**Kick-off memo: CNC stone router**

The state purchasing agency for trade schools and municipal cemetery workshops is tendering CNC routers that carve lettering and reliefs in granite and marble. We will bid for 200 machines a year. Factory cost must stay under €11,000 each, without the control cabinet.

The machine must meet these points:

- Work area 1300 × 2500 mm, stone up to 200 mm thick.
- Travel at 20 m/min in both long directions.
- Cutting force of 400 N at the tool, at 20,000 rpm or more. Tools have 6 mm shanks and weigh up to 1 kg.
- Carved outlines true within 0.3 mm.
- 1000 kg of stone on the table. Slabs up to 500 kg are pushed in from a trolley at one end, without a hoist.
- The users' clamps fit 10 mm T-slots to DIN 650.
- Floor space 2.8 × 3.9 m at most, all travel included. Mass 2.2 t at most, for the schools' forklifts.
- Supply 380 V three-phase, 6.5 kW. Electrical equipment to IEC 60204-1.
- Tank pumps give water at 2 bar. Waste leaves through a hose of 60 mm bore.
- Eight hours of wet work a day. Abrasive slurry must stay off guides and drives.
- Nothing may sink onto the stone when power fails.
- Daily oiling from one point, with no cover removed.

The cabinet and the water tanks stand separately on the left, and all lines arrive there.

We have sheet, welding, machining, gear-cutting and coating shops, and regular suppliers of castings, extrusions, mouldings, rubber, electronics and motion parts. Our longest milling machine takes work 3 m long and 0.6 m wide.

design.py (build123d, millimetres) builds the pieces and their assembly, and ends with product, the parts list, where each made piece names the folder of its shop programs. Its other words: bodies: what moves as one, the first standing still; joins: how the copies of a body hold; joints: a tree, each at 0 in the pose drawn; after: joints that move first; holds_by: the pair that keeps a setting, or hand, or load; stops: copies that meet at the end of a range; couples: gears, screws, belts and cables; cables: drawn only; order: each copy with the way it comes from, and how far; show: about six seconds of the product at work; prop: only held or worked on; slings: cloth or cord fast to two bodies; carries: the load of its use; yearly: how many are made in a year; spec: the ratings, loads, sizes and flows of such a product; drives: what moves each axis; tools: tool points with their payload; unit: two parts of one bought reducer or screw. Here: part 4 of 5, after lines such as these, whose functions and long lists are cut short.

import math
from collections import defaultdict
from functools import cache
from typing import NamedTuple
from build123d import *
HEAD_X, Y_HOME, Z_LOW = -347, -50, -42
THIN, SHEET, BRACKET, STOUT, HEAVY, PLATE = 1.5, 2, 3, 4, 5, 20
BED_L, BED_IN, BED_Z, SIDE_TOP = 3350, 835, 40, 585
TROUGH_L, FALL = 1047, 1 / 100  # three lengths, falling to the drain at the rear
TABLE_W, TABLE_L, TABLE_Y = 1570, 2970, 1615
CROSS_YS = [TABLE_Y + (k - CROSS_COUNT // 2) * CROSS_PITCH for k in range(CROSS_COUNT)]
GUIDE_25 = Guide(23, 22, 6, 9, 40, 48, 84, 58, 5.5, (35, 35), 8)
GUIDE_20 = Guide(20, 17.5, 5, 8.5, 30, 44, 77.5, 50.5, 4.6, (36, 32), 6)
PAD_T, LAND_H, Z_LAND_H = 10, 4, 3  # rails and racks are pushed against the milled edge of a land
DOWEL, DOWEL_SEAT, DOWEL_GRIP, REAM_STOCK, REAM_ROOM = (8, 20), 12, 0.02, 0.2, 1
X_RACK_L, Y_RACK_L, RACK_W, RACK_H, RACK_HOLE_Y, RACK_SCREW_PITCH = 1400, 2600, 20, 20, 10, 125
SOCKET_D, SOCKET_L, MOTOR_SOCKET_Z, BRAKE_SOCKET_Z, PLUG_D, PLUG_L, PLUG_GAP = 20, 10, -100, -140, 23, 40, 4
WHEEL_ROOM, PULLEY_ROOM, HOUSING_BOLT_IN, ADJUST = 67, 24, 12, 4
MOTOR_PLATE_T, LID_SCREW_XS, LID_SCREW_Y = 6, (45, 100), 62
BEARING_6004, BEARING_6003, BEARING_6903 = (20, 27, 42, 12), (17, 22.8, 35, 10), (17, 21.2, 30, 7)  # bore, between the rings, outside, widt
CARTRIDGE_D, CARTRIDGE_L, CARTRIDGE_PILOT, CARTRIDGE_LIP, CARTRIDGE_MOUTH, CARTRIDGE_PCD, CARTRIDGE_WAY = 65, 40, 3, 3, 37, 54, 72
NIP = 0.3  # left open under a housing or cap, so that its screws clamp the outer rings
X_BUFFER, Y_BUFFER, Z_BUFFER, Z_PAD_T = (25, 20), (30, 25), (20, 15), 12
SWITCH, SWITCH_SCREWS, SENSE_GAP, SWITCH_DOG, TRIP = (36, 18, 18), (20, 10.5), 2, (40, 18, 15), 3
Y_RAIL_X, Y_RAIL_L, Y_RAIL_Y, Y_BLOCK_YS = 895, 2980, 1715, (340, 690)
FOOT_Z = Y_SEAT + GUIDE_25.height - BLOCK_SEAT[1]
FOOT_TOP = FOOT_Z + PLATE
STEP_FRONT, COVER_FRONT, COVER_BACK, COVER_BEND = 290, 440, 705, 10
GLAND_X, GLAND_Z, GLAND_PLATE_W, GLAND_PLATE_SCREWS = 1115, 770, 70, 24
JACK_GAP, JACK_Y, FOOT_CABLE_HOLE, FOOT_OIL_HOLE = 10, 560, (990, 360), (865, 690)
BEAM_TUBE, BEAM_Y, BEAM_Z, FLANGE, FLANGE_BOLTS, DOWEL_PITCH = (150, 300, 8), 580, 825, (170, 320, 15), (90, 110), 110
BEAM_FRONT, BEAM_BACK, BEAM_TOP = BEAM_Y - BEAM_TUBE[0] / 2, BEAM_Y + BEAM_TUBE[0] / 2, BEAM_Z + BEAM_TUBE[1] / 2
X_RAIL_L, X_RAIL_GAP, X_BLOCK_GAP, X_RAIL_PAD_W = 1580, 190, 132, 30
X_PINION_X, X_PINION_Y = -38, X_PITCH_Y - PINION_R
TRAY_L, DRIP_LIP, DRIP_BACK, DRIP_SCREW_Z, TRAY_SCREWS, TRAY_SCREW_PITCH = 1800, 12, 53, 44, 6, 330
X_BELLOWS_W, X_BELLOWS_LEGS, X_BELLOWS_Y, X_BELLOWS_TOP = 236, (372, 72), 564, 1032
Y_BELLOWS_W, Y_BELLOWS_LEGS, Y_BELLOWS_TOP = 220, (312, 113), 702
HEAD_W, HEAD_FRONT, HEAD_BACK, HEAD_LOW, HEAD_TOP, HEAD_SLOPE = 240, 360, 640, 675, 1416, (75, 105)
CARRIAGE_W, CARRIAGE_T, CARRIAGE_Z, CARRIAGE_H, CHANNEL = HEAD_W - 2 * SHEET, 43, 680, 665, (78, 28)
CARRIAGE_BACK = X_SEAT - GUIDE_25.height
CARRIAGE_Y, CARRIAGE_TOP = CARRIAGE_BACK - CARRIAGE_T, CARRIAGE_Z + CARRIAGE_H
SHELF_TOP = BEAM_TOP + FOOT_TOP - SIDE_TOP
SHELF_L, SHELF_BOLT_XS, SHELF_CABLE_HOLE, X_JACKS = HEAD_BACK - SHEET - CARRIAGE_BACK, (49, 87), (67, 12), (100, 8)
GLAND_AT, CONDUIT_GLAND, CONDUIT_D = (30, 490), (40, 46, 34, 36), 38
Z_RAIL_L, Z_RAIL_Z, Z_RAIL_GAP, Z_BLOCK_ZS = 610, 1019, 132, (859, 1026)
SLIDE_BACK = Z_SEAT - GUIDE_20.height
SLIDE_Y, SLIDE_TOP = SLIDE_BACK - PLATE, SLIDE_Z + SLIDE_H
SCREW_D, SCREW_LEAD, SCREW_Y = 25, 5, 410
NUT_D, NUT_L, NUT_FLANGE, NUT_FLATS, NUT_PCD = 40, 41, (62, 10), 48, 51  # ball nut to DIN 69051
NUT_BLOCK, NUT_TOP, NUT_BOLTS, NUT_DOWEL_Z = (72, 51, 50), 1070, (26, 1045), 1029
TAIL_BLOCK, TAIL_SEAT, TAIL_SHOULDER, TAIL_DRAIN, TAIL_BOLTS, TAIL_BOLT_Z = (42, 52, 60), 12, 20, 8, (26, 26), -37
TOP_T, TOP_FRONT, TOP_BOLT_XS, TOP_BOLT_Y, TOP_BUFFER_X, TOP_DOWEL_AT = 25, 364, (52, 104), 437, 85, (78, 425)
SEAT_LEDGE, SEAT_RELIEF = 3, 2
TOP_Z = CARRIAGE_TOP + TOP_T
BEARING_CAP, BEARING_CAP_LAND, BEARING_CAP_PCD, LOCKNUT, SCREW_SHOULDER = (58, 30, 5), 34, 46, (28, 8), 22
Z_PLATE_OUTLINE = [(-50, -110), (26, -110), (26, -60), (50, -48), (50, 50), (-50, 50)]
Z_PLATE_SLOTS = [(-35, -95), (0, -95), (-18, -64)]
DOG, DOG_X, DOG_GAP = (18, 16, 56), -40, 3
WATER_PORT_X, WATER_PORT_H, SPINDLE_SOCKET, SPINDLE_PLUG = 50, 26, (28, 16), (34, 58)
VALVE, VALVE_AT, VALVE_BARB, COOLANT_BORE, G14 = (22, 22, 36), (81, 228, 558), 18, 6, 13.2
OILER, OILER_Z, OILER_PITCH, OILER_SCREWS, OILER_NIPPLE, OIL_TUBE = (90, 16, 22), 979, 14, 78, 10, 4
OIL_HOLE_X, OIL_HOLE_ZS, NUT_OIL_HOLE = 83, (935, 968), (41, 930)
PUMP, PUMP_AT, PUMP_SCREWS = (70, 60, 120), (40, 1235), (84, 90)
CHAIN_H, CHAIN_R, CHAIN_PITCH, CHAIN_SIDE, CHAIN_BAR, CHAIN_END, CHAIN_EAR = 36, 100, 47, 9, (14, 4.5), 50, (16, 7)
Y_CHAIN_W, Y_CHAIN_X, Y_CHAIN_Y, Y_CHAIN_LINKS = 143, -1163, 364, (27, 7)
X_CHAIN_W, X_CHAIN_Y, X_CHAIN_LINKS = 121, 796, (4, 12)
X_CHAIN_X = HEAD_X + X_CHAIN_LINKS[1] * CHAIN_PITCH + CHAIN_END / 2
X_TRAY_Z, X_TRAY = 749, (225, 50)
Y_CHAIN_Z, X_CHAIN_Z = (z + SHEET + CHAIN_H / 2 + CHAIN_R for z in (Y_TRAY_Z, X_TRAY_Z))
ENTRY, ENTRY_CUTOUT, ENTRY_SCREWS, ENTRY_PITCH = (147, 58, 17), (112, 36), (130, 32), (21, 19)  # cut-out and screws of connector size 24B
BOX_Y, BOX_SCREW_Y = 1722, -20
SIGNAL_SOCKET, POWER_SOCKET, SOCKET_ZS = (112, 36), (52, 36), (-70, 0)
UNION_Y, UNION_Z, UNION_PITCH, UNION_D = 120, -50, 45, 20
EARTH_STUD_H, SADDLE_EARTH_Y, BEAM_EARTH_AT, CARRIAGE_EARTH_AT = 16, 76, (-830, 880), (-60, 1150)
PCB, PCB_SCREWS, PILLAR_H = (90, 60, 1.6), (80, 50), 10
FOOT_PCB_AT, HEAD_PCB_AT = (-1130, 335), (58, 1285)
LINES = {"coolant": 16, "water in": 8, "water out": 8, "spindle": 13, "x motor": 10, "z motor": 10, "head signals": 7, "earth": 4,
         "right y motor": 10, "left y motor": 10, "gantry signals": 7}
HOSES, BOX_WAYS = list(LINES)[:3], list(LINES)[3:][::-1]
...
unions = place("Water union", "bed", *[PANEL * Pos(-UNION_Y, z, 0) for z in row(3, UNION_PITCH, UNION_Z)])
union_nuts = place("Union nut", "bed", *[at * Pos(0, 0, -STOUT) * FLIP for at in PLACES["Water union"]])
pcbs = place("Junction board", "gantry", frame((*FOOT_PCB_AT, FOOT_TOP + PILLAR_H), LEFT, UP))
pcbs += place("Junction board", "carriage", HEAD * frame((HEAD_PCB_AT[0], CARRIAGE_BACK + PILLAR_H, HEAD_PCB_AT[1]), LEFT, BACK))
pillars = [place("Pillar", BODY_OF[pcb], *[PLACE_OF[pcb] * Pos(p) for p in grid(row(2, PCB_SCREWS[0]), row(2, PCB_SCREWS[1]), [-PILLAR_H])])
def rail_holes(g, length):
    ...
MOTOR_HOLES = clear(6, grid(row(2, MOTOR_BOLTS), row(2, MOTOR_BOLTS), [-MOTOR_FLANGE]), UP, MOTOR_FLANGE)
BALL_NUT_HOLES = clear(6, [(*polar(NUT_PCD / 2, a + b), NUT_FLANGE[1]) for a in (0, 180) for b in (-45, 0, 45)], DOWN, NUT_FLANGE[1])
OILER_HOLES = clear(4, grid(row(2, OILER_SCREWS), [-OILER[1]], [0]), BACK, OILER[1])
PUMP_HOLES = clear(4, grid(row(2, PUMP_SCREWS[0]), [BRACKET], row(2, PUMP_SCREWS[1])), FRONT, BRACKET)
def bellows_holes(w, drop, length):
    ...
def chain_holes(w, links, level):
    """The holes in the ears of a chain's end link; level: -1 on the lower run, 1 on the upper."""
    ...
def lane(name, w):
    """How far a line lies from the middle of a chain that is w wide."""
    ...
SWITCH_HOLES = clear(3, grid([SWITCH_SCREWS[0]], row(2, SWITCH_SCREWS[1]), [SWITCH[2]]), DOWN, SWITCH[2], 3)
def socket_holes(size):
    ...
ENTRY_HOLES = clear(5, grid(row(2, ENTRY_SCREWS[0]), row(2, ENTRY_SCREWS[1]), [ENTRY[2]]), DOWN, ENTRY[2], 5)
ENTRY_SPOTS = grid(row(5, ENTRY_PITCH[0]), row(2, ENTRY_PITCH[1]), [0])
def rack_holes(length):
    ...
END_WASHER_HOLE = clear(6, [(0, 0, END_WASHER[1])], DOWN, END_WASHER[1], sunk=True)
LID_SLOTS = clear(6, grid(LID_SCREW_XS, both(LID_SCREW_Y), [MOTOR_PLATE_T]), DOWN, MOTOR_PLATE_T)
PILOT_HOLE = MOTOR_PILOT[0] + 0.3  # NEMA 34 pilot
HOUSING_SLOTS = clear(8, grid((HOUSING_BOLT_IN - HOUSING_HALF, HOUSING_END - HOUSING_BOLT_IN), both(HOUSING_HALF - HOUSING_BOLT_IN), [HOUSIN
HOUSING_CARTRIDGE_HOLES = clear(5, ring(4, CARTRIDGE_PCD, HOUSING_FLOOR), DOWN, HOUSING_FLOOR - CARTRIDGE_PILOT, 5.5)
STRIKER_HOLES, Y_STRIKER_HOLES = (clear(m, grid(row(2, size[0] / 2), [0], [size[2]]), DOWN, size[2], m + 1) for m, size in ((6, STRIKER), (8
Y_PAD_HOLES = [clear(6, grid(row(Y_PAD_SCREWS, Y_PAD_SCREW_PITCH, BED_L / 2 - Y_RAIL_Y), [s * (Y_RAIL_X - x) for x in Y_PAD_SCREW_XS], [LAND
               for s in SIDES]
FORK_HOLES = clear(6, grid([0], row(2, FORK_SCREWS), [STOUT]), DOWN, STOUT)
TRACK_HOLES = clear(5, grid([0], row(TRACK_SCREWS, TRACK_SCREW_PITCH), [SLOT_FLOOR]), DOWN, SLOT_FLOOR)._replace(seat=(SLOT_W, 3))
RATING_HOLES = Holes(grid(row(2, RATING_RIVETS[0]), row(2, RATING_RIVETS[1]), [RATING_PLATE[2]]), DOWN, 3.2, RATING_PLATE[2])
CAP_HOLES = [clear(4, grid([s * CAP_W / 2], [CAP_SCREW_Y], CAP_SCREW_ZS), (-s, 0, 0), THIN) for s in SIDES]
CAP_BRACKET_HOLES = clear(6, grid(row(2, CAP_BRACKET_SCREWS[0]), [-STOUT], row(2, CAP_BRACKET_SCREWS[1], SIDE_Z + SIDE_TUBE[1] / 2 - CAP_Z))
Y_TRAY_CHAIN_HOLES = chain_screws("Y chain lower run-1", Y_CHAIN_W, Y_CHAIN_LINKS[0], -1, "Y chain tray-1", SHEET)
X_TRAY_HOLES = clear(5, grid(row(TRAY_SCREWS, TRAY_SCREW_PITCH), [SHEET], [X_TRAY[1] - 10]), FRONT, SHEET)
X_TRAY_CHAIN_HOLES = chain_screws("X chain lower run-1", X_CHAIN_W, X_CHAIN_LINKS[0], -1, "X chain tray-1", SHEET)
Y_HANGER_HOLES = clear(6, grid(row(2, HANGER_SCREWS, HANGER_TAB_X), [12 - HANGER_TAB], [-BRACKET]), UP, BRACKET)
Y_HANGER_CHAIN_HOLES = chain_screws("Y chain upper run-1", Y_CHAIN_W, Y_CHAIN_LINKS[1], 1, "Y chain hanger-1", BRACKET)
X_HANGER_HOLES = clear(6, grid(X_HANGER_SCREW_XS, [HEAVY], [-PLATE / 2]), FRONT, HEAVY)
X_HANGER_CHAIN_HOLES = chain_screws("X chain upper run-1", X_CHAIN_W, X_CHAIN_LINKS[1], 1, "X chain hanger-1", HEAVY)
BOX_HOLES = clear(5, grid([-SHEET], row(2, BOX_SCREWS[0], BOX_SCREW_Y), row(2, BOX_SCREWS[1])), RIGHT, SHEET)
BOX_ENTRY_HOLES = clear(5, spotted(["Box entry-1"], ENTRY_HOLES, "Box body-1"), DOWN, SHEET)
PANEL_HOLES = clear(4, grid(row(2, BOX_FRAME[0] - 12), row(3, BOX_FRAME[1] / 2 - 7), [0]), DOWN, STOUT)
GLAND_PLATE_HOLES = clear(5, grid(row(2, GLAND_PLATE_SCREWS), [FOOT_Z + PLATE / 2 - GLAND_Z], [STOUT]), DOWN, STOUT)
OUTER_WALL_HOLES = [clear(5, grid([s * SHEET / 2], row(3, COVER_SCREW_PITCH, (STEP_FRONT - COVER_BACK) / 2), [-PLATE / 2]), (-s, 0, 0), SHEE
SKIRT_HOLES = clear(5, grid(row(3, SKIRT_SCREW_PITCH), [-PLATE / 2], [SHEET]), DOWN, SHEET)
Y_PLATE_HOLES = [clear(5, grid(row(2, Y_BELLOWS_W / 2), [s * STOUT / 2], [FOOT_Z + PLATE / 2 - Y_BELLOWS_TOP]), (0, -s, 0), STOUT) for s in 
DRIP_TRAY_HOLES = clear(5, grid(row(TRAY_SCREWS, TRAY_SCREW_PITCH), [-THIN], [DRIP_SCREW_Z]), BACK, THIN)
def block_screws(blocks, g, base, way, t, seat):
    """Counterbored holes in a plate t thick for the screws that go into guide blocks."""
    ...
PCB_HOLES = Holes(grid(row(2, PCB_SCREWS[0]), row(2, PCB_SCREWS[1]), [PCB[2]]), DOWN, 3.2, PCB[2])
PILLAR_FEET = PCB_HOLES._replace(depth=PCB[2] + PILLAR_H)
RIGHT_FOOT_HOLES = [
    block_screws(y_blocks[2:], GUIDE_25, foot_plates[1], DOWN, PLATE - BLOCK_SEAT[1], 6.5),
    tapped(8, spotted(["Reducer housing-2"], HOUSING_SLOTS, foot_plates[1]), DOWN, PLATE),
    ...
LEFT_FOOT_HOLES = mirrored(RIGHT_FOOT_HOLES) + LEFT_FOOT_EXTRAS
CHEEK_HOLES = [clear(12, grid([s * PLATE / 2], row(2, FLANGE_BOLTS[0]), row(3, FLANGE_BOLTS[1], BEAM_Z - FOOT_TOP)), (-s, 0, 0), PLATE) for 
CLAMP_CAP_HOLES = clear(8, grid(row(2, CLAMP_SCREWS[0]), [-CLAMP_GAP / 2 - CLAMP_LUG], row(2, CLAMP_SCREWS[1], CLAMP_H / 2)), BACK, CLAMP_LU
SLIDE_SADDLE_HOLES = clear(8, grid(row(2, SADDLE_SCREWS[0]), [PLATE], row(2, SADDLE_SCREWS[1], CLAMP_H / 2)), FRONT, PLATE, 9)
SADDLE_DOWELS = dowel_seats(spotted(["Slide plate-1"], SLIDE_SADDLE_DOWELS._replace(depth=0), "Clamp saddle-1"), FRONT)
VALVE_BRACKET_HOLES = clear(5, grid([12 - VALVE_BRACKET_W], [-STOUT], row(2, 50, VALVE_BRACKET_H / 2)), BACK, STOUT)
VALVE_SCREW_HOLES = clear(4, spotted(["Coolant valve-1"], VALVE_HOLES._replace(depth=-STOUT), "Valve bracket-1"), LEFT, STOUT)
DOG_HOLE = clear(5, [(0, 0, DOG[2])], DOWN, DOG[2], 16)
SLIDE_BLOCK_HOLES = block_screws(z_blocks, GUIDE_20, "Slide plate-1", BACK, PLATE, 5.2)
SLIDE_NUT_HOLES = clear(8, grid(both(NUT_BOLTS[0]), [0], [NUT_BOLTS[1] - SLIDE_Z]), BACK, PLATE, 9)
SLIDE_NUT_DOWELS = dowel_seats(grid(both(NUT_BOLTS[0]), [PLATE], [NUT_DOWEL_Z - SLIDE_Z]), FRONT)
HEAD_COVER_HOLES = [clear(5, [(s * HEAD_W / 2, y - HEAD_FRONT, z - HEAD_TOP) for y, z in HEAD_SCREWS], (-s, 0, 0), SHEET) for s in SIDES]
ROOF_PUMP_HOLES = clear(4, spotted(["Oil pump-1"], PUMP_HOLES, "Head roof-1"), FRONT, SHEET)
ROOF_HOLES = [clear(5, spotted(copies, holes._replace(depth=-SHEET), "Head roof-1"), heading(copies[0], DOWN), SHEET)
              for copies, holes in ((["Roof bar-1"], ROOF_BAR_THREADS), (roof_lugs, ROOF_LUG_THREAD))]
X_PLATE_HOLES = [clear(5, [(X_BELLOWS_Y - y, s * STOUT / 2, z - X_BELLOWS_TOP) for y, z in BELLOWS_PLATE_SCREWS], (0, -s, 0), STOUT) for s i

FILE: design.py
# ---------------------------------------------------------------- X carriage
CHANNEL_FLOOR = CARRIAGE_Y + CHANNEL[1] - SCREW_Y
TAIL_BOLT_HOLES = clear(6, grid(row(2, TAIL_BOLTS[0]), [CHANNEL_FLOOR - TAIL_BLOCK[1]], row(2, TAIL_BOLTS[1], TAIL_BOLT_Z)), BACK, TAIL_BLOCK[1], 21)
TAIL_DOWELS = dowel_seats(grid(row(2, TAIL_BOLTS[0]), [CHANNEL_FLOOR], [TAIL_BOLT_Z]), FRONT)


def bearing_seat(bearing, depth, t, way):
    """An H7 seat in a piece t thick, with a ledge under the outer ring, a relief under the inner one, and a way through the floor."""
    return [Holes([(0, 0, 0)], DOWN, bearing[2], depth, "bore", sink=bearing[2] + 1), Holes([(0, 0, -depth)], DOWN, bearing[2] - 2 * SEAT_LEDGE, SEAT_RELIEF, "mill"),
            Holes([(0, 0, -depth - SEAT_RELIEF)], DOWN, way, t - depth - SEAT_RELIEF)]


TAIL_HOLES = [*bearing_seat(BEARING_6903, TAIL_SEAT + 1, TAIL_BLOCK[2], TAIL_DRAIN), TAIL_BOLT_HOLES, TAIL_DOWELS]


def make_z_stop_pad():
    """Catches the nut's housing, and keeps the splash off the tail bearing"""
    with BuildPart() as cushion:
        with BuildSketch():
            with Locations((0, CHANNEL_FLOOR - TAIL_BLOCK[1] / 2)):
                RectangleRounded(TAIL_BLOCK[0] - 2, TAIL_BLOCK[1] - 2, 3)
            Circle(SCREW_D / 2 + 1, mode=Mode.SUBTRACT)
        extrude(amount=Z_PAD_T)
    return cushion.part


def make_tail_block():
    with BuildPart() as block:
        with Locations((0, CHANNEL_FLOOR, 0)):
            Box(*TAIL_BLOCK, align=(Align.CENTER, Align.MAX, Align.MAX))
        drill(*TAIL_HOLES)
    return block.part


Z_PLATE_HOLES = clear(6, [(x, y, MOTOR_PLATE_T) for x, y in Z_PLATE_SLOTS], DOWN, MOTOR_PLATE_T)
Z_PLATE_THREADS = tapped(6, spotted(motors[3:], MOTOR_HOLES, "Z motor plate-1"), UP, MOTOR_PLATE_T)


def make_z_motor_plate():
    """The motor hangs under it; it slides in its slots to tension the belt."""
    with BuildPart() as plate:
        with BuildSketch() as blank:
            outline(*Z_PLATE_OUTLINE)
            fillet(blank.vertices(), 5)
            Circle(PILOT_HOLE / 2, mode=Mode.SUBTRACT)
            with Locations(*Z_PLATE_SLOTS):
                SlotCenterToCenter(ADJUST, Z_PLATE_HOLES.d, rotation=90, mode=Mode.SUBTRACT)
        extrude(amount=MOTOR_PLATE_T)
        drill(Z_PLATE_THREADS)
    return plate.part


TOP_BOLT_HOLES = clear(8, grid(both(*TOP_BOLT_XS), [TOP_BOLT_Y - SCREW_Y], [0]), DOWN, TOP_T, 9)
TOP_DOWEL_HOLES = dowel_holes(grid(both(TOP_DOWEL_AT[0]), [TOP_DOWEL_AT[1] - SCREW_Y], [0]), DOWN, TOP_T)
TOP_HOLES = [*bearing_seat(BEARING_6003, 2 * BEARING_6003[3], TOP_T, SCREW_SHOULDER + 1), TOP_BOLT_HOLES, *hole_and_slot(TOP_DOWEL_HOLES),
             tapped(4, ring(4, BEARING_CAP_PCD, 0), DOWN, 9, blind=True),
             tapped(6, spotted(["Z motor plate-1"], Z_PLATE_HOLES, "Top plate-1"), DOWN, 15, blind=True),
             tapped(3, spotted(switches[3:], SWITCH_HOLES, "Top plate-1"), DOWN, 11, blind=True),
             tapped(6, grid(both(TOP_BUFFER_X), [SLIDE_Y + PLATE / 2 - SCREW_Y], [-TOP_T]), UP, 11, blind=True)]


def make_top_plate():
    with BuildPart() as plate:
        with BuildSketch():
            span(*row(2, CARRIAGE_W - 2), TOP_FRONT - SCREW_Y, CARRIAGE_BACK - SCREW_Y)
            with Locations((DOG_X, TOP_FRONT - SCREW_Y)):  # the home dog rises through this notch
                RectangleRounded(DOG[0] + 2 * DOG_GAP, 2 * (SLIDE_BACK + DOG_GAP - TOP_FRONT), 8, mode=Mode.SUBTRACT)
        extrude(amount=-TOP_T)
        drill(*TOP_HOLES)
    return plate.part


BEARING_CAP_HOLES = clear(4, ring(4, BEARING_CAP_PCD, BEARING_CAP[2]), DOWN, BEARING_CAP[2])


def make_bearing_cap():
    with BuildPart() as cap:
        with BuildSketch(Plane.XZ):
            span(BEARING_CAP[1] / 2, BEARING_CAP[0] / 2, NIP, BEARING_CAP[2])
            span(BEARING_CAP[1] / 2, BEARING_CAP_LAND / 2, 0, NIP)
        revolve(axis=Axis.Z)
        drill(BEARING_CAP_HOLES)
    return cap.part


CARRIAGE_SHELF_HOLES = clear(8, grid(both(*SHELF_BOLT_XS), [0], [SHELF_TOP - PLATE / 2 - CARRIAGE_Z]), BACK, CARRIAGE_T, 15)
SHELF_HOLES = [Holes([(X_PINION_X, X_PINION_Y - CARRIAGE_BACK, 0)], DOWN, CARTRIDGE_WAY, PLATE, "mill"),
               Holes([(*SHELF_CABLE_HOLE, 0)], DOWN, 14, PLATE),
               tapped(8, spotted(["Reducer housing-3"], HOUSING_SLOTS, "Shelf-1"), DOWN, PLATE),
               tapped(8, spotted(["Carriage plate-1"], CARRIAGE_SHELF_HOLES, "Shelf-1"), BACK, 18, blind=True),
               tapped(6, spotted(strikers[2:], STRIKER_HOLES, "Shelf-1"), UP, 12, blind=True),
               tapped(3, spotted(switches[2:3], SWITCH_HOLES, "Shelf-1"), UP, 11, blind=True),
               tapped(6, spotted(["X chain hanger-1"], X_HANGER_HOLES, "Shelf-1"), FRONT, 13, blind=True)]


def make_shelf():
    """Reaches back over the beam, and carries the X reducer."""
    with BuildPart() as shelf:
        Box(CARRIAGE_W, SHELF_L, PLATE, align=(Align.CENTER, Align.MIN, Align.MAX))
        drill(*SHELF_HOLES)
    return shelf.part


CARRIAGE_BLOCK_HOLES = block_screws(x_blocks, GUIDE_25, "Carriage plate-1", BACK, CARRIAGE_T, 12)
JACK_Z = SHELF_TOP + X_JACKS[1] - CARRIAGE_Z
CARRIAGE_DOWELS = dowel_seats(spotted(["Top plate-1"], TOP_DOWEL_HOLES, "Carriage plate-1"), DOWN)
CARRIAGE_HOLES = [
    CARRIAGE_BLOCK_HOLES, CARRIAGE_SHELF_HOLES, CARRIAGE_DOWELS,
    *hole_and_slot(dowel_holes(spotted(["Tail block-1"], TAIL_DOWELS._replace(depth=0), "Carriage plate-1"), BACK)),
    tapped(5, spotted(z_rails, rail_holes(GUIDE_20, Z_RAIL_L), "Carriage plate-1"), BACK, 13, blind=True),
    tapped(6, spotted(["Tail block-1"], TAIL_BOLT_HOLES, "Carriage plate-1"), BACK, CARRIAGE_T - CHANNEL[1]),
    clear(8, grid(both(X_JACKS[0]), [CARRIAGE_T], [JACK_Z]), FRONT, CARRIAGE_T / 2),
    tapped(8, grid(both(X_JACKS[0]), [0], [JACK_Z]), BACK, CARRIAGE_T / 2),
    tapped(6, [(CARRIAGE_EARTH_AT[0], CARRIAGE_T, CARRIAGE_EARTH_AT[1] - CARRIAGE_Z)], FRONT, 12, blind=True),
    tapped(3, spotted(pcbs[1:], PILLAR_FEET, "Carriage plate-1"), FRONT, 8, blind=True),
    tapped(4, spotted(oilers[1:2], OILER_HOLES, "Carriage plate-1"), FRONT, 10.5, blind=True),
    tapped(8, spotted(["Top plate-1"], TOP_BOLT_HOLES, "Carriage plate-1"), DOWN, 17, blind=True),
    *[tapped(5, spotted(["Head cover-1"], cover, "Carriage plate-1") + spotted([plate], holes, "Carriage plate-1"), cover.way, 10, blind=True)
      for cover, plate, holes in zip(HEAD_COVER_HOLES, x_plates, X_PLATE_HOLES)]]


def make_carriage_plate():
    with BuildPart() as plate:
        with BuildSketch():
            span(*row(2, CARRIAGE_W), 0, CARRIAGE_T)
            span(*row(2, CHANNEL[0]), 0, CHANNEL[1], Mode.SUBTRACT)  # room for the ball nut and the slide's ribs
            span(*row(2, Z_RAIL_GAP + GUIDE_20.rail_w), 0, Z_LAND_H, Mode.SUBTRACT)  # seat of the rails, between two lands
        extrude(amount=CARRIAGE_H)
        drill(*CARRIAGE_HOLES)
    return plate.part


# ---------------------------------------------------------------- order of assembly; screws are entered at the step that drives them
def put(copies, way=UP, travel=60):
    return {"put": [copies] if isinstance(copies, str) else list(copies), "from": way, "travel": travel}


def each(copies, way=UP, travel=60):
    """One step a copy; way is in the copy's own coordinates."""
    return [put(copy, heading(copy, way), travel) for copy in copies]

def screw(copies, holes, name, washer=False):
    """Puts a screw of that name in each of the holes of the copies, and gives the steps."""
    m, length = (float(v) for v in name.split()[-1].lstrip("M").split("x"))
    lift = WASHER[m][2] if washer else 0
    washers, screws = defaultdict(list), defaultdict(list)
    for copy in [copies] if isinstance(copies, str) else copies:
        out = heading(copy, [-v for v in holes.way])
        seats = [Plane(point(copy, *p), z_dir=out).location * Pos(0, 0, -holes.seat[1] if holes.seat else 0) for p in holes.at]
        if washer:
            washers[out] += place(f"Washer M{m:g}", BODY_OF[copy], *seats)
        screws[out] += place(name, BODY_OF[copy], *[seat * Pos(0, 0, lift) for seat in seats])
    return [put(names, out, length + 5) for out, names in [*washers.items(), *screws.items()]]


def nut(copy, holes, travel=15):
    """Puts a lock nut behind each of the copy's holes, and gives the step."""
    m, way = next(m for m in CLEARANCE if CLEARANCE[m] == holes.d), heading(copy, holes.way)
    seats = [Plane(point(copy, *p), z_dir=way).location * Pos(0, 0, holes.depth) for p in holes.at]
    return put(place(f"Lock nut M{m}", BODY_OF[copy], *seats), way, travel)


PRESSED = []


def dowel(copy, holes):
    """Presses a dowel into each of the copy's holes, and gives the step."""
    out = heading(copy, [-v for v in holes.way])
    pins = place("Dowel 8x20", BODY_OF[copy], *[Plane(point(copy, *p), z_dir=out).location * Pos(0, 0, -holes.depth) for p in holes.at])
    PRESSED.extend([pin, copy, "press"] for pin in pins)
    return put(pins, out, DOWEL[1])


def bench(name, steps, way=UP, travel=200, path=None):
    """Builds a group aside, then brings it in."""
    return [{"group": name, "steps": steps}, {"put": [f"@{name}"], "path": path} if path else put(f"@{name}", way, travel)]


def pulley_steps(k):
    key, pulley, grub = (f"{name}-{k}" for name in ("Pulley key", "Pulley", "Set screw"))
    return [*each([key], travel=8), *each([pulley], travel=30), *each([grub], travel=12)]


def reducer_steps(k):
    """Reducer k is built on the bench, lowered beside its rack and slid into mesh; its motor dips into the slack belt and is drawn back."""
    lower, upper = ([f"Pinion bearing inner-{n}", f"Pinion bearing outer-{n}"] for n in (2 * k - 1, 2 * k))
    housing, lid, away = f"Reducer housing-{k}", f"Reducer lid-{k}", Vector((LEFT, RIGHT, FRONT)[k - 1])
    shaft = [put(f"Pinion shaft-{k}"), put(lower, travel=80), put(f"Inner spacer-{2 * k - 1}"), put(f"Outer spacer-{k}"), put(upper)]
    reducer = [put(f"Bearing cartridge-{k}"), *bench(f"shaft {k}", shaft, travel=70), put(housing), *screw(housing, HOUSING_CARTRIDGE_HOLES, "Cap screw M5x16"),
               put(f"Inner spacer-{2 * k}"), {"put": [f"Wheel key-{k}"], "path": [heading(housing, (8, 0, 0)), (0, 0, 40)]}, put(f"Belt wheel-{k}"),
               put(f"End washer-{k}"), *screw(f"End washer-{k}", END_WASHER_HOLE, "Sunk screw M6x16")]
    motor = [put([motors[k - 1], rotors[k - 1]]), put(lid, DOWN), *screw(motors[k - 1], MOTOR_HOLES, "Cap screw M6x16"), *pulley_steps(k),
             *each(plugs[k - 1:k], travel=15)]
    return [*bench(f"reducer {k}", reducer, path=[tuple(away * 3.3), (0, 0, 400)]),
            *screw(housing, HOUSING_SLOTS, "Cap screw M8x30", washer=True), put(f"Reducer belt-{k}"),
            *bench(f"motor {k}", motor, path=[heading(housing, (-7.5, 0, 0)), (0, 0, 350)]), *screw(lid, LID_SLOTS, "Cap screw M6x20", washer=True)]


def bellows_steps(copy, w, drop, length, ends):
    """A bellows is dropped in and its two end frames are screwed to the links named in ends."""
    steps = [put(copy, travel=400)]
    for holes, body in zip(bellows_holes(w, drop, length), ends):
        steps += screw(copy, holes, "Button screw M4x6")
        BODY_OF.update(dict.fromkeys(steps[-1]["put"], body))
    return steps


# Screws on gantry, carriage, slide and shafts go in with medium thread locker
ORDER = [
    # The bed is welded up and painted; the trough is a stainless tank, tight by itself
    {"put": soles}, put(legs), put(lower_rails, travel=400), put(end_members, travel=400), put(cross_members, travel=400), put(bosses, DOWN, 20),
    put("Rear sill-1", travel=200), put(side_beams), put(closers[::2], FRONT), put(closers[1::2], BACK), put(arms, DOWN), put("Y chain tray-1"),
    *each(troughs + trough_walls, travel=450), *each(["Drain socket-1"], travel=120), put(bearers, travel=450),
    *[step for k, (foot, lock) in enumerate(zip(feet, foot_nuts)) for step in bench(f"foot {k + 1}", [put(foot), put(lock, travel=90)], DOWN, 70)],
    # Table and rollers
    put(backings, travel=400), put(tracks), *screw(tracks, TRACK_HOLES, "Track screw M5x20"),
    put(boards), *each(["Strainer-1"], travel=170), put("Front plate-1", FRONT), put(forks), *screw(forks, FORK_HOLES, "Cap screw M6x12", washer=True),
    put(rollers), put(roller_pins, LEFT), put(clips, travel=20),
    # Y pads, guides and racks
    *[step for k, base in enumerate(y_rail_pads) for step in (
        *bench(f"y pad {k + 1}", [put(base), put(y_stops[2 * k:2 * k + 2] + y_dogs[2 * k:2 * k + 2])]), *screw(base, Y_PAD_HOLES[k], "Cap screw M6x16"))],
    put(y_rails), *screw(y_rails, rail_holes(GUIDE_25, Y_RAIL_L), "Cap screw M6x20"), put(y_blocks[1::2], FRONT, 750), put(y_blocks[::2], FRONT, 400),
    put(y_racks), *screw(y_racks, rack_holes(Y_RACK_L), "Cap screw M6x20"), *each(buffers[:4], travel=30),
    # Uprights and beam; the beam is set on its rests, shimmed, bolted and squared, then the blocks' screws are tightened and the dowels' holes reamed through
    *[step for k, holes in enumerate((LEFT_FOOT_HOLES, RIGHT_FOOT_HOLES)) for step in (
        *bench(f"upright {k + 1}", [put(foot_plates[k]), put(cheeks[k]), put(gussets[2 * k:2 * k + 2], travel=350), put([jack_blocks[k], beam_rests[k]]),
                                    put(strikers[k], DOWN), *screw(strikers[k], Y_STRIKER_HOLES, "Cap screw M8x40"),
                                    put(switches[k], DOWN), *screw(switches[k], SWITCH_HOLES, "Cap screw M3x25")]),
        *screw(foot_plates[k], holes[0], "Cap screw M6x20"))],
    *bench("beam", [put("Beam-1"), put(ribs[0], LEFT, 200), put(ribs[1], RIGHT, 200), *each(flanges, RIGHT), put(x_rail_pads, FRONT),
                    put("X rack pad-1"), put(x_stops + x_dogs)], travel=400),
    put(shims, travel=340), *[step for cheek, holes in zip(cheeks, CHEEK_HOLES) for step in screw(cheek, holes, "Cap screw M12x40", washer=True)],
    *[put(dowels[2 * k:2 * k + 2], way) for k, way in enumerate((LEFT, RIGHT))],
    # X guides, rack and carriage
    put("Drip tray-1", FRONT, 300), *screw("Drip tray-1", DRIP_TRAY_HOLES, "Button screw M5x10"),
    put(x_rails, FRONT), *screw(x_rails, rail_holes(GUIDE_25, X_RAIL_L), "Cap screw M6x20"),
    {"put": x_blocks[1::2], "path": [(-565, 0, 0), (0, -100, 0)]}, {"put": x_blocks[::2], "path": [(-435, 0, 0), (0, -100, 0)]},
    put("X rack-1"), *screw("X rack-1", rack_holes(X_RACK_L), "Cap screw M6x20"), *each(buffers[4:], travel=30),
    *bench("carriage", [put("Carriage plate-1"), put("Shelf-1", BACK), *screw("Carriage plate-1", CARRIAGE_SHELF_HOLES, "Cap screw M8x40"),
                        put(strikers[2], DOWN), *screw(strikers[2], STRIKER_HOLES, "Cap screw M6x45"),
                        put(switches[2], DOWN), *screw(switches[2], SWITCH_HOLES, "Cap screw M3x25"),
                        put(oilers[1], BACK), *screw(oilers[1], OILER_HOLES, "Cap screw M4x25"),
                        put(pillars[1], BACK), put(pcbs[1], BACK), *screw(pcbs[1], PCB_HOLES, "Cap screw M3x6")], path=[(0, -2, 0), (0, 0, 40), (0, -250, 0)]),
    *screw("Carriage plate-1", CARRIAGE_BLOCK_HOLES, "Cap screw M6x35"),
    # Reducers, set into mesh by the jack screws
    *reducer_steps(1), *reducer_steps(2), *reducer_steps(3),
    *[step for k, (jack, lock) in enumerate(zip(jacks, jack_nuts)) for step in bench(f"jack {k + 1}", [put(jack), *each([lock], DOWN, 90)], heading(jack, UP), 80)],
    # Z axis
    put(z_rails, FRONT), *screw(z_rails, rail_holes(GUIDE_20, Z_RAIL_L), "Cap screw M5x20"), put(z_blocks[::2], travel=550), put(z_blocks[1::2], travel=400),
    *bench("tail block", [put("Tail block-1"), dowel("Tail block-1", TAIL_DOWELS)], FRONT, 80), *screw("Tail block-1", TAIL_BOLT_HOLES, "Cap screw M6x45"),
    *bench("ball screw", [put(["Ball screw-1", "Ball nut-1"]), put("Nut housing-1", DOWN, 140), *screw("Ball nut-1", BALL_NUT_HOLES, "Cap screw M6x20"),
                          put("Z stop pad-1", DOWN), put(["Tail bearing inner-1", "Tail bearing outer-1"], DOWN)], travel=450),
    dowel("Carriage plate-1", CARRIAGE_DOWELS),
    *bench("top plate", [put("Top plate-1"), put(z_buffers, DOWN)], travel=80), *screw("Top plate-1", TOP_BOLT_HOLES, "Cap screw M8x30"),
    *[put([f"Thrust bearing inner-{k}", f"Thrust bearing outer-{k}"]) for k in (1, 2)], put("Locknut-1"),
    put("Bearing cap-1"), *screw("Bearing cap-1", BEARING_CAP_HOLES, "Cap screw M4x12"), *pulley_steps(5),
    *bench("z motor", [put([motors[3], rotors[3]]), put("Z motor plate-1"), *screw(motors[3], MOTOR_HOLES, "Cap screw M6x16"), *pulley_steps(4),
                       put(plugs[3:], BACK, 15)]),
    # The endless belt is flexed over the pulleys' flanges before the plate is drawn back and screwed down
    {"put": ["Z belt-1"], "in_place": "wound"}, *screw("Z motor plate-1", Z_PLATE_HOLES, "Cap screw M6x20", washer=True),
    put(switches[3]), *screw(switches[3], SWITCH_HOLES, "Cap screw M3x25"),
    *bench("slide", [put("Clamp saddle-1"), dowel("Clamp saddle-1", SADDLE_DOWELS),
                     *bench("slide plate", [put("Slide plate-1"), dowel("Slide plate-1", SLIDE_NUT_DOWELS)], BACK, 60),
                     *screw("Slide plate-1", SLIDE_SADDLE_HOLES, "Cap screw M8x30"), put(slide_stud),
                     put("Home dog-1"), *screw("Home dog-1", DOG_HOLE, "Cap screw M5x50"),
                     put(oilers[0], FRONT), *screw(oilers[0], OILER_HOLES, "Cap screw M4x25"),
                     put("Valve bracket-1", RIGHT), *screw("Valve bracket-1", VALVE_BRACKET_HOLES, "Button screw M5x12")], FRONT),
    *screw("Slide plate-1", SLIDE_BLOCK_HOLES, "Cap screw M5x20"), *screw("Slide plate-1", SLIDE_NUT_HOLES, "Cap screw M8x25"),
    # Spindle and coolant; the clamp's screws take 7 N m
    *bench("spindle", [put(["Spindle body-1", "Spindle rotor-1"]), put("Collet-1", DOWN), put("Collet nut-1", DOWN), put("Carving bit-1", DOWN)], path=[(0, -80, 0), (0, 0, 200)]),
    put("Clamp cap-1", FRONT, 100), *screw("Clamp cap-1", CLAMP_CAP_HOLES, "Cap screw M8x40"),
    *bench("nozzles", [put("Coolant valve-1"), put(["Coolant nipple-1", "Coolant line-1"], DOWN, 20)], FRONT),
    *screw("Valve bracket-1", VALVE_SCREW_HOLES, "Button screw M4x10"),
    # Chains, connector box and board; cables and hoses are drawn in
    put(oilers[2], BACK), *screw(oilers[2], OILER_HOLES, "Cap screw M4x25"),
    put("X chain tray-1", BACK), *screw("X chain tray-1", X_TRAY_HOLES, "Button screw M5x10"),
    put(["X chain lower run-1", "X chain upper run-1"], travel=250), *screw("X chain tray-1", X_TRAY_CHAIN_HOLES, "Button screw M5x20"),
    nut("X chain lower run-1", chain_holes(X_CHAIN_W, X_CHAIN_LINKS[0], -1)), put([gantry_stud, carriage_stud], BACK, 20),
    put("X chain hanger-1"), *screw("X chain hanger-1", X_HANGER_HOLES, "Cap screw M6x16"), *screw("X chain hanger-1", X_HANGER_CHAIN_HOLES, "Button screw M5x20"),
    nut("X chain upper run-1", chain_holes(X_CHAIN_W, X_CHAIN_LINKS[1], 1)),
    put("Head entry-1", BACK), *screw("Head entry-1", ENTRY_HOLES, "Cap screw M5x20"),
    put("Y chain hanger-1", BACK, 100), *screw("Y chain hanger-1", Y_HANGER_HOLES, "Cap screw M6x12"),
    {"put": ["Y chain lower run-1", "Y chain upper run-1"], "path": [(0, -1700, 0)]},
    *screw("Y chain tray-1", Y_TRAY_CHAIN_HOLES, "Button screw M5x20"), nut("Y chain lower run-1", chain_holes(Y_CHAIN_W, Y_CHAIN_LINKS[0], -1)),
    *screw("Y chain hanger-1", Y_HANGER_CHAIN_HOLES, "Button screw M5x20"), nut("Y chain upper run-1", chain_holes(Y_CHAIN_W, Y_CHAIN_LINKS[1], 1)),
    *bench("box", [put("Box body-1"), put(box_sides[0], FRONT), put(box_sides[1], BACK), put("Box frame-1", LEFT), put("Box entry-1"),
                   *screw("Box entry-1", ENTRY_HOLES, "Cap screw M5x20"), nut("Box body-1", BOX_ENTRY_HOLES)], LEFT, 250),
    *screw("Box body-1", BOX_HOLES, "Button screw M5x10"), put(bed_stud, LEFT, 220), put("Box gasket-1", LEFT),
    *bench("panel", [put("Socket panel-1"), put(unions, LEFT), put(union_nuts, RIGHT), put(["Signal socket-1", "Power socket-1"], LEFT),
                     *screw("Signal socket-1", socket_holes(SIGNAL_SOCKET), "Button screw M4x10"),
                     *screw("Power socket-1", socket_holes(POWER_SOCKET), "Button screw M4x10")], LEFT),
    *screw("Socket panel-1", PANEL_HOLES, "Button screw M4x10"),
    *[step for k, plate in enumerate(gland_plates) for step in bench(f"gland {k + 1}", [put(plate), put(glands[k], BACK), put(gland_nuts[k], FRONT)], BACK)],
    *screw(gland_plates, GLAND_PLATE_HOLES, "Button screw M5x10"),
    put(pillars[0]), put(pcbs[0]), *screw(pcbs[0], PCB_HOLES, "Cap screw M3x6"),
    # Covers, bellows and caps
    *each(skirts, travel=20), *screw(skirts, SKIRT_HOLES, "Button screw M5x10"),
    put(y_plates[::2], FRONT, 250), put(y_plates[1::2], BACK, 2650),
    *screw(y_plates[1:3], Y_PLATE_HOLES[0], "Button screw M5x10"), *screw(y_plates[::3], Y_PLATE_HOLES[1], "Button screw M5x10"),
    *[step for k, way in enumerate((LEFT, RIGHT)) for step in (put(x_plates[k], way), *screw(x_plates[k], X_PLATE_HOLES[k], "Button screw M5x12"))],
    *[step for k, (out, inward) in enumerate(((LEFT, RIGHT), (RIGHT, LEFT))) for step in (
        *bench(f"cover {k + 1}", [put(covers[k]), put(inner_walls[k], inward), put(outer_walls[k], out)], travel=450),
        *screw(outer_walls[k], OUTER_WALL_HOLES[k], "Button screw M5x10"))],
    *bench("head cover", [put("Head cover-1"), put(head_sides, BACK), put(["Roof bar-1", *roof_lugs], travel=200)], travel=800),
    *[step for holes in HEAD_COVER_HOLES for step in screw("Head cover-1", holes, "Button screw M5x10")],
    *bench("roof", [put("Head roof-1"), put("Conduit gland-1"), put("Gland nut-1", DOWN), put("Oil pump-1", BACK),
                    *screw("Oil pump-1", PUMP_HOLES, "Button screw M4x10"), nut("Head roof-1", ROOF_PUMP_HOLES)], path=[(0, 15, 0), (0, 0, 400)]),
    *[step for holes in ROOF_HOLES for step in screw("Head roof-1", holes, "Button screw M5x10")],

    # The slide's lines are drawn through gland and conduit with bare ends; then the spindle's plug is wired on
    put("Spindle plug-1", travel=20),
    *each(cap_brackets, FRONT), *screw(cap_brackets, CAP_BRACKET_HOLES, "Cap screw M6x12"),
    *bellows_steps(y_bellows[0], Y_BELLOWS_W, Y_BELLOWS_LEGS, FRONT_BELLOWS_L, ("gantry", "bed")),
    *bellows_steps(y_bellows[1], Y_BELLOWS_W, Y_BELLOWS_LEGS, FRONT_BELLOWS_L, ("bed", "gantry")),
    *bellows_steps(y_bellows[2], Y_BELLOWS_W, Y_BELLOWS_LEGS, REAR_BELLOWS_L, ("bed", "gantry")),
    *bellows_steps(y_bellows[3], Y_BELLOWS_W, Y_BELLOWS_LEGS, REAR_BELLOWS_L, ("gantry", "bed")),
    *bellows_steps(x_bellows[0], X_BELLOWS_W, X_BELLOWS_LEGS, LEFT_BELLOWS_L, ("gantry", "carriage")),
    *bellows_steps(x_bellows[1], X_BELLOWS_W, X_BELLOWS_LEGS, RIGHT_BELLOWS_L, ("carriage", "gantry")),
    *bench("rating cap", [put(caps[1]), put("Rating plate-1", FRONT), *screw("Rating plate-1", RATING_HOLES, "Rivet 3x2.5")], FRONT),
    *each(every("End cap"), FRONT), *[step for holes in CAP_HOLES for step in screw(caps, holes, "Button screw M4x6")],
    # A test slab is clamped down; the nuts take 8 N m
    *[{"put": [bolt], "path": [(0, TABLE_Y - TABLE_L / 2 - 12 - PLACE_OF[bolt].position.Y, 0), (0, 0, 60)]} for bolt in tee_bolts[::-1]],
    {"put": ["Slab-1"], "path": [(500, 0, 0), (0, 0, 120), (0, -600, 0)]},
    *[step for k, (strap, heel) in enumerate(zip(straps, heel_screws))
      for step in bench(f"strap {k + 1}", [put(strap), put(heel, DOWN)], path=[(0, 0, 100), (500, 0, 0), (0, -600, 0)])],
    put(flange_nuts),
]

JOINS = [
    # MIG fillet and butt welds on the bed, the uprights and the beam; TIG seams on covers, box and trough, with 309L where stainless meets mild steel
    *[[a, b, "weld"] for a, b in [
        *zip(soles, legs), *[(leg, side_beams[k // 3]) for k, leg in enumerate(legs)],
        *[(rail, legs[k + k // 2 + end]) for k, rail in enumerate(lower_rails) for end in (0, 1)],
        *[(member, legs[2 * end + side]) for end, member in enumerate(end_members) for side in (0, 3)],
        ("Rear sill-1", legs[2]), ("Rear sill-1", legs[5]), *zip(bosses, end_members),
        *[(member, lower_rails[side + (k > 3)]) for k, member in enumerate(cross_members) if k != 3 for side in (0, 2)],
        (cross_members[3], legs[1]), (cross_members[3], legs[4]),
        *[(closer, side_beams[k // 2]) for k, closer in enumerate(closers)], *[(arm, other) for arm in arms for other in (side_beams[0], "Y chain tray-1")],
        *[(piece, y_rail_pads[k // 2]) for pieces in (y_stops, y_dogs) for k, piece in enumerate(pieces)],
        *[(trough, other) for trough in troughs for other in side_beams + bearers], *zip(troughs, troughs[1:]), *zip(troughs[::2], trough_walls),
        ("Drain socket-1", trough_walls[1]), *[(member, troughs[int((y - BED_L / 2) / TROUGH_L + 1.5)]) for member, y in zip(cross_members, CROSS_YS)],
        *zip(cheeks, foot_plates), *zip(jack_blocks, foot_plates), *zip(beam_rests, foot_plates),
        *[(gusset, other[k // 2]) for k, gusset in enumerate(gussets) for other in (cheeks, foot_plates)],
        *[(piece, "Beam-1") for piece in ribs + flanges + x_rail_pads + x_stops + ["X rack pad-1"]], *[(dog, "X rack pad-1") for dog in x_dogs],
        *zip(inner_walls, covers), *zip(outer_walls, covers), ("Box frame-1", "Box body-1"),
        *[(side, other) for side in box_sides for other in ("Box body-1", "Box frame-1")],
        *[(piece, "Head cover-1") for piece in head_sides + ["Roof bar-1"]], *zip(roof_lugs, head_sides)]],
    # Elastic polyurethane glue
    *[[board, backings[PLACE_OF[board].position.X > 0], "glue"] for board in boards], ["Front plate-1", end_members[0], "glue"],
    ["Z stop pad-1", "Tail block-1", "glue"], ["Strainer-1", troughs[2], "rests"],
    # Dowels m6 in holes reamed 0.02 under; journals k5, drawn at their nominal size
    *[[pin, plates[k // 2], "press"] for plates in (flanges, cheeks) for k, pin in enumerate(dowels)], *PRESSED,
    *[[inner, f"Pinion shaft-{k // 2 + 1}", "press"] for k, inner in enumerate(every("Pinion bearing inner"))],
    ["Tail bearing inner-1", "Ball screw-1", "press"],
    ["Spindle body-1", "Clamp cap-1", "clamp"], ["Carving bit-1", "Collet-1", "clamp"],
]


# ---------------------------------------------------------------- cables and hoses
IN_CONDUIT = {"coolant": (0, -8, 0), "spindle": (0, 9, 0), "water in": (11, 4, 0), "water out": (-11, 4, 0), "z oil": (-12, -5, 0), "earth": (12, -5, 0)}
CONDUIT_ARCH = [("carriage", (91, 470, 1495), (1, -0.3, 0)), ("carriage", (179, 440, 1457), (1, -0.3, -0.9)), ("carriage", (261, 410, 1339), (0.45, -0.2, -1)),
                ("carriage", (311, 380, 1144), (0.1, -0.2, -1)), ("slide", (247, 320, 879), (-0.75, -0.3, -1)), ("slide", (159, 290, 804), (-1, -0.3, -0.6))]
BOARD_PLUGS = {"trunk": (0, -18), "switch 1": (-22, 18), "switch 2": (0, 18), "brake": (22, 18)}
GREY_SHEATH, CLEAR_TUBE = "grey plastic", "#d5d8d8 plastic"
OIL_LANE_Y = X_CHAIN_Y - X_CHAIN_W / 2 + CHAIN_SIDE + OIL_TUBE


def cable(d, finish, *through):
    return {"d": d, "finish": finish, "through": [[body, tuple(at), tuple(Vector(way).normalized())] for body, at, way in through]}


def on(copy, at, way):
    """A cable's point on a copy."""
    return BODY_OF[copy], point(copy, *at), heading(copy, way)


def in_head(body, x, y, z, way):
    return body, (HEAD_X + x, y, z), way


def out_of(entry, ways, name):
    """Outward through a line's grommet in a cable entry."""
    x, y, _ = ENTRY_SPOTS[ways.index(name)]
    return [on(entry, (x, y, z), UP) for z in (-HEAVY, ENTRY[2])]


def from_box(name):
    """From its socket or union, through the Y chain and up behind the left cover."""
    x, low, high = Y_CHAIN_X + lane(name, Y_CHAIN_W), Y_CHAIN_Z - CHAIN_R, Y_CHAIN_Z + CHAIN_R
    if name in HOSES:
        k = HOSES.index(name)
        start = [on(unions[k], (0, 0, -32), DOWN), on(unions[k], (0, 60 - 16 * k, 16 * k - 92), BACK), ("bed", (x, BOX_Y + UNION_Y, low - 110), UP),
                 ("bed", (x, BOX_Y + UNION_Y - 110, low), FRONT)]
    else:
        k = BOX_WAYS.index(name)
        terminals = {"spindle": [on("Power socket-1", (0, 0, -20), DOWN), on("Power socket-1", (0, 42, -60), BACK)], "earth": [on(bed_stud, (0, 0, EARTH_STUD_H), UP)]}
        start = terminals.get(name, [on("Signal socket-1", (-22 - 18 * (k % 2), 12 - 3 * k, -20), DOWN), on("Signal socket-1", (-22 - 18 * (k % 2), 70, -55 - 8 * k), BACK)])
        start += [*out_of("Box entry-1", BOX_WAYS, name), ("bed", (x, Y_CHAIN_Y + Y_CHAIN_LINKS[0] * CHAIN_PITCH + CHAIN_END, low), FRONT)]
    return [*start, ("gantry", (x, Y_CHAIN_Y, low), FRONT), ("gantry", (x, Y_CHAIN_Y - CHAIN_R + 2, Y_CHAIN_Z), UP), ("gantry", (x, Y_CHAIN_Y, high), BACK),
            ("gantry", (x, 780, high), BACK), ("gantry", (x, 855, high + 75), UP)]


def x_lane(name):
    return X_CHAIN_Y + lane(name, X_CHAIN_W)


def into_head(name):
    """Through the X chain and the entry at the back of the head."""
    entry = back(out_of("Head entry-1", HEAD_WAYS, name))
    return [*x_chain(x_lane(name)), in_head("carriage", -75, x_lane(name), X_CHAIN_Z + CHAIN_R + 70, UP), *entry]


def to_tray(name):
    return [*from_box(name), ("gantry", (-TRAY_L / 2 - 40, x_lane(name), X_CHAIN_Z - CHAIN_R), RIGHT)]


def to_head(name):
    return to_tray(name) + into_head(name)


def earthed(stud):
    return [on(stud, (0, 0, EARTH_STUD_H), DOWN)]


def x_chain(y):
    low, high = X_CHAIN_Z - CHAIN_R, X_CHAIN_Z + CHAIN_R
    return [("gantry", (0, y, low), RIGHT), ("carriage", (X_CHAIN_X, y, low), RIGHT), ("carriage", (X_CHAIN_X + CHAIN_R - 2, y, X_CHAIN_Z), UP),
            ("carriage", (X_CHAIN_X, y, high), LEFT), in_head("carriage", -15, y, high, LEFT)]


def back(points):
    return [(body, at, -Vector(way)) for body, at, way in points[::-1]]


def conduit(off=(0, 0, 0)):
    return [in_head(body, *(Vector(at) + off), way) for body, at, way in [("carriage", (*GLAND_AT, HEAD_TOP + CONDUIT_GLAND[3]), UP), *CONDUIT_ARCH]]


def to_slide(name):
    """Up inside the head, and through the conduit."""
    rise = [in_head("carriage", *(Vector(at) + IN_CONDUIT[name]), UP) for at in ((-15, 600, 1185), (-15, 600, 1230), (*GLAND_AT, HEAD_TOP - 20))]
    return rise + conduit(IN_CONDUIT[name])


def plugged(plug):
    return [on(plug, (0, 0, PLUG_L + 4), DOWN), on(plug, (0, 0, PLUG_L), DOWN)]


def to_board(pcb, plug):
    return [on(pcb, (*BOARD_PLUGS[plug], z), DOWN) for z in (16, PCB[2] + 1)]


def into_cover(k, x, z):
    """Through the gland of cover k, off its middle by x and z."""
    return [("gantry", (SIDES[k] * (GLAND_X + x), COVER_BACK + y, GLAND_Z + z), FRONT) for y in (28, -20)]


def along_tray(y):
    """From behind the left cover, beside the X chain, to behind the right one."""
    z = X_TRAY_Z + 8
    return [("gantry", (-TRAY_L / 2, y + 45, z), RIGHT), ("gantry", (-700, y, z), RIGHT), ("gantry", (700, y, z), RIGHT),
            ("gantry", (TRAY_L / 2, y + 45, z), (1, 0.3, 0)), ("gantry", (GLAND_X - 50, y + 100, GLAND_Z + 6), RIGHT)]


def to_y_switch(k):
    s, (x, y) = SIDES[k], FOOT_CABLE_HOLE
    return [("gantry", (s * x, y, FOOT_TOP + 20), DOWN), ("gantry", (s * x, y, FOOT_Z + 4), DOWN), ("gantry", (s * x, y + 30, FOOT_Z - 12), BACK),
            on(switches[k], (SWITCH[0] - SWITCH[1] / 2, 0, SWITCH[2] / 2), LEFT)]


def oil_outlet(oiler, k):
    return on(oiler, (row(5, OILER_PITCH)[k], -OILER[1] / 2, -OILER[2] / 2 - OILER_NIPPLE), DOWN)


def oil_inlet(oiler):
    return on(oiler, (OILER[0] / 2 + OILER_NIPPLE, -OILER[1] / 2, 0), LEFT)


def pump_outlet(k):
    return on("Oil pump-1", (row(3, OILER_PITCH)[k], PUMP[1] / 2, -PUMP[2] / 2 - OILER_NIPPLE), DOWN)


def z_oil_line(s, level):
    """Across the slide and through it, to the lower (0) or upper (1) block of side s."""
    x, z, way = s * OIL_HOLE_X, OIL_HOLE_ZS[level], SIDES[level]
    return cable(OIL_TUBE, "black plastic", oil_outlet(oilers[0], 2 + s * (1 + level)), in_head("slide", s * 48, SLIDE_Y - 12, 920 + 14 * level, (s, 0, 0)),
                 in_head("slide", s * 72, SLIDE_Y - 18, z - 6 - 8 * level, (s, 0, 0.5 + level)), in_head("slide", x, SLIDE_Y, z, BACK),
                 in_head("slide", x, SLIDE_BACK, z, BACK), in_head("slide", x, SLIDE_BACK + 15, Z_BLOCK_ZS[level] - way * GUIDE_20.block_l / 2, (0, 0, way)))


def x_oil_line(s, level):
    """Behind the carriage, to the inner end of the lower (0) or upper (1) block of side s."""
    y, z = CARRIAGE_BACK + OILER[1] / 2, row(2, X_RAIL_GAP, BEAM_Z)[level]
    turn = [] if level else [in_head("carriage", s * 20, y + 30, BEAM_Z + 22, DOWN), in_head("carriage", s * 5, y, z + 25, DOWN)]
    return cable(OIL_TUBE, CLEAR_TUBE, oil_outlet(oilers[1], 2 + s * (2 - level)), *(turn or [in_head("carriage", s * 5, y, z - 25, UP)]),
                 in_head("carriage", s * (X_BLOCK_GAP - GUIDE_25.block_l) / 2, y, z, (s, 0, 0)))


def y_oil_line(s, level):
    """Along the beam, down behind the cover and through the foot plate, to the inner end of the front (0) or rear (1) block of side s."""
    (x, y), z, way = FOOT_OIL_HOLE, FOOT_Z - 9, SIDES[level]
    x, nipple = s * (x - 4 + 5 * level), Y_BLOCK_YS[level] - way * GUIDE_25.block_l / 2
    turn = [("gantry", (x, nipple - 10, z), FRONT), ("gantry", ((x + s * Y_RAIL_X) / 2, nipple - 25, z), (s, 0, 0))]
    beside = [("gantry", (x, y - 20, z - 3), FRONT), *(turn if level else [("gantry", (x, nipple + 80, z), FRONT)])]
    return cable(OIL_TUBE, CLEAR_TUBE, oil_outlet(oilers[2], 2 - s * (1 + level)), ("gantry", (s * 70, BEAM_BACK + 8, X_TRAY_Z + 20 + 5 * level), (s, 0, 0)),
                 ("gantry", (s * 800, BEAM_BACK + 8, X_TRAY_Z + 20 + 5 * level), (s, 0, 0)), ("gantry", (s * TRAY_L / 2, COVER_BACK + 8, X_TRAY_Z + 20), (s, 0, 0)),
                 ("gantry", (s * 930, COVER_BACK + 25, X_TRAY_Z - 15), DOWN), ("gantry", (x, y, FOOT_TOP + 10), DOWN), ("gantry", (x, y, FOOT_Z), DOWN), *beside,
                 ("gantry", (s * Y_RAIL_X, nipple, z), (0, way, 0)))


CABLES = [
    cable(CONDUIT_D, "black plastic", *conduit()),
    cable(LINES["coolant"], "red plastic", *to_head("coolant"), *to_slide("coolant"), in_head("slide", 100, 245, 715, (-0.35, -0.3, -1)),
          on("Coolant valve-1", (0, 0, VALVE[2] + VALVE_BARB), DOWN)),
    cable(LINES["spindle"], "black rubber", *to_head("spindle"), *to_slide("spindle"), in_head("slide", 60, 290, 808, LEFT),
          on("Spindle plug-1", (0, 0, SPINDLE_PLUG[1]), DOWN)),
    *[cable(LINES[name], CLEAR_TUBE, *to_head(name), *to_slide(name), in_head("slide", x + 45, 260, 775, (-1, 0, -0.1)),
            on("Spindle body-1", (x, 0, WATER_PORT_H), DOWN)) for name, x in (("water in", WATER_PORT_X), ("water out", -WATER_PORT_X))],
    cable(LINES["x motor"], GREY_SHEATH, *to_head("x motor"), in_head("carriage", -75, 590, 1150, (0, -1, 1)), *plugged(plugs[2])),
    cable(LINES["z motor"], GREY_SHEATH, *to_head("z motor"), in_head("carriage", -84, 610, 1168, UP), in_head("carriage", -75, 624, 1235, UP), *plugged(plugs[3])),
    cable(LINES["head signals"], GREY_SHEATH, *to_head("head signals"), in_head("carriage", -50, 530, 1145, (0.4, -1, 0.3)),
          in_head("carriage", 0, 510, 1230, (0.5, 0, 1)), *to_board(pcbs[1], "trunk")),
    cable(LINES["left y motor"], GREY_SHEATH, *from_box("left y motor"), *into_cover(0, -2, 0), *plugged(plugs[0])),
    cable(LINES["right y motor"], GREY_SHEATH, *from_box("right y motor"), *along_tray(680), *into_cover(1, 0, 0), *plugged(plugs[1])),
    cable(LINES["gantry signals"], GREY_SHEATH, *from_box("gantry signals"), *into_cover(0, 8, 0), ("gantry", (FOOT_PCB_AT[0], 500, 760), FRONT),
          ("gantry", (FOOT_PCB_AT[0], 400, 730), FRONT), *to_board(pcbs[0], "trunk")),
    cable(4, "black rubber", *back(to_board(pcbs[0], "switch 1")), ("gantry", (-1050, 340, 715), RIGHT), *to_y_switch(0)),
    cable(4, "black rubber", *back(to_board(pcbs[0], "switch 2")), ("gantry", (-1115, 400, 780), BACK), ("gantry", (-1115, 520, 800), BACK), *back(into_cover(0, 0, 8)),
          ("gantry", (40 - GLAND_X, COVER_BACK + 65, GLAND_Z + 6), RIGHT), *along_tray(672), *into_cover(1, 0, 8), ("gantry", (1115, 520, 800), FRONT),
          ("gantry", (1115, 400, 780), FRONT), ("gantry", (1050, 350, 740), LEFT), *to_y_switch(1)),
    cable(4, "black rubber", *back(to_board(pcbs[1], "switch 1")), in_head("carriage", 90, 498, 1290, DOWN),
          *[on("Shelf-1", (*SHELF_CABLE_HOLE, z), DOWN) for z in (80, 4 - PLATE)],
          *[on("Shelf-1", (SHELF_CABLE_HOLE[0] + x, y, -PLATE - SWITCH[2] / 2), BACK) for x, y in ((0, 35), (25, 120))],
          on(switches[2], (SWITCH[0] - SWITCH[1] / 2, 0, SWITCH[2] / 2), LEFT)),
    cable(4, "black rubber", *back(to_board(pcbs[1], "switch 2")), in_head("carriage", 70, 490, 1340, UP), in_head("carriage", 60, 462, TOP_Z + 30, (-0.5, -1, 0.5)),
          in_head("carriage", -10, 440, TOP_Z + 38, LEFT), in_head("carriage", -85, 425, TOP_Z + 32, (-1, -0.4, -0.2)), in_head("carriage", -110, 395, TOP_Z + 20, FRONT),
          on(switches[3], (SWITCH[0] - SWITCH[1] / 2, 0, SWITCH[2] / 2), LEFT)),
    cable(5, "black rubber", *back(to_board(pcbs[1], "brake")), in_head("carriage", 50, 580, 1285, BACK), in_head("carriage", -30, 626, 1240, LEFT), *plugged(plugs[4])),
    cable(5, "green plastic", on("Power socket-1", (16, 0, -20), DOWN), *earthed(bed_stud)),
    cable(LINES["earth"], "green plastic", *to_tray("earth"), *earthed(gantry_stud)),
    cable(LINES["earth"], "green plastic", *back(earthed(gantry_stud)), ("gantry", (BEAM_EARTH_AT[0] + 120, x_lane("earth"), X_CHAIN_Z - CHAIN_R), RIGHT),
          *into_head("earth"), *earthed(carriage_stud)),
    cable(LINES["earth"], "green plastic", *back(earthed(carriage_stud)), in_head("carriage", -20, 560, 1145, (0.3, 1, 0)), *to_slide("earth"),
          in_head("slide", 50, 335, 770, (-1, 0.3, -0.6)), *earthed(slide_stud)),
    cable(OIL_TUBE, CLEAR_TUBE, pump_outlet(0), in_head("carriage", 16, HEAD_BACK + 52, 1138, LEFT), *back(out_of("Head entry-1", HEAD_WAYS, "z oil")), *to_slide("z oil"),
          in_head("slide", 90, 320, 812, (-1, 0.4, 0.6)), in_head("slide", 62, 335, 880, UP), in_head("slide", 88, 338, 965, UP), oil_inlet(oilers[0])),

    cable(OIL_TUBE, CLEAR_TUBE, pump_outlet(1), in_head("carriage", 20, HEAD_BACK + 50, 1120, LEFT), *back(out_of("Head entry-1", HEAD_WAYS, "x oil")),
          in_head("carriage", -5, 510, 1108, FRONT), in_head("carriage", 35, 468, 1108, RIGHT),
          *[on("Shelf-1", (SHELF_CABLE_HOLE[0] - 4, SHELF_CABLE_HOLE[1], z), DOWN) for z in (30, -PLATE)], in_head("carriage", 0, CARRIAGE_BACK + 13, 950, DOWN),
          in_head("carriage", 0, CARRIAGE_BACK + 13, 900, DOWN), in_head("carriage", 50, CARRIAGE_BACK + 14, 868, RIGHT),
          in_head("carriage", 78, CARRIAGE_BACK + 10, 846, DOWN), oil_inlet(oilers[1])),
    cable(OIL_TUBE, CLEAR_TUBE, pump_outlet(2), in_head("carriage", -45, OIL_LANE_Y, 1010, DOWN), *back(x_chain(OIL_LANE_Y)),
          ("gantry", (-100, BEAM_BACK + 25, X_CHAIN_Z - 15), UP), oil_inlet(oilers[2])),
    # The slide's middle outlet oils the ball nut; on carriage and gantry it is plugged
    cable(OIL_TUBE, "black plastic", oil_outlet(oilers[0], 2), in_head("slide", 24, SLIDE_Y - 24, NUT_OIL_HOLE[1], RIGHT),
          *[in_head("slide", NUT_OIL_HOLE[0], y, NUT_OIL_HOLE[1], BACK) for y in (SLIDE_Y, SLIDE_BACK)],
          *[in_head("slide", NUT_OIL_HOLE[0], SCREW_Y - 5, z, UP) for z in (NUT_OIL_HOLE[1] + 20, NUT_TOP - 6)],
          on("Ball nut-1", (*polar(NUT_FLANGE[0] / 2, -22.5), NUT_FLANGE[1] / 2), LEFT)),
    *[line(s, level) for line in (z_oil_line, x_oil_line, y_oil_line) for s in SIDES for level in (0, 1)],
]


# ---------------------------------------------------------------- list of pieces
S235, DC01, STAINLESS, ALUMINIUM, HARD_STEEL, BRASS = "mild steel S235", "steel DC01", "stainless steel 304", "aluminium 6061-T6", "bearing steel 100Cr6", "brass C360"
BLACK, BLUE, ZINC, BLACK_ANODISED = "black paint", "#4d62c0 paint", "zinc steel", "black anodised"
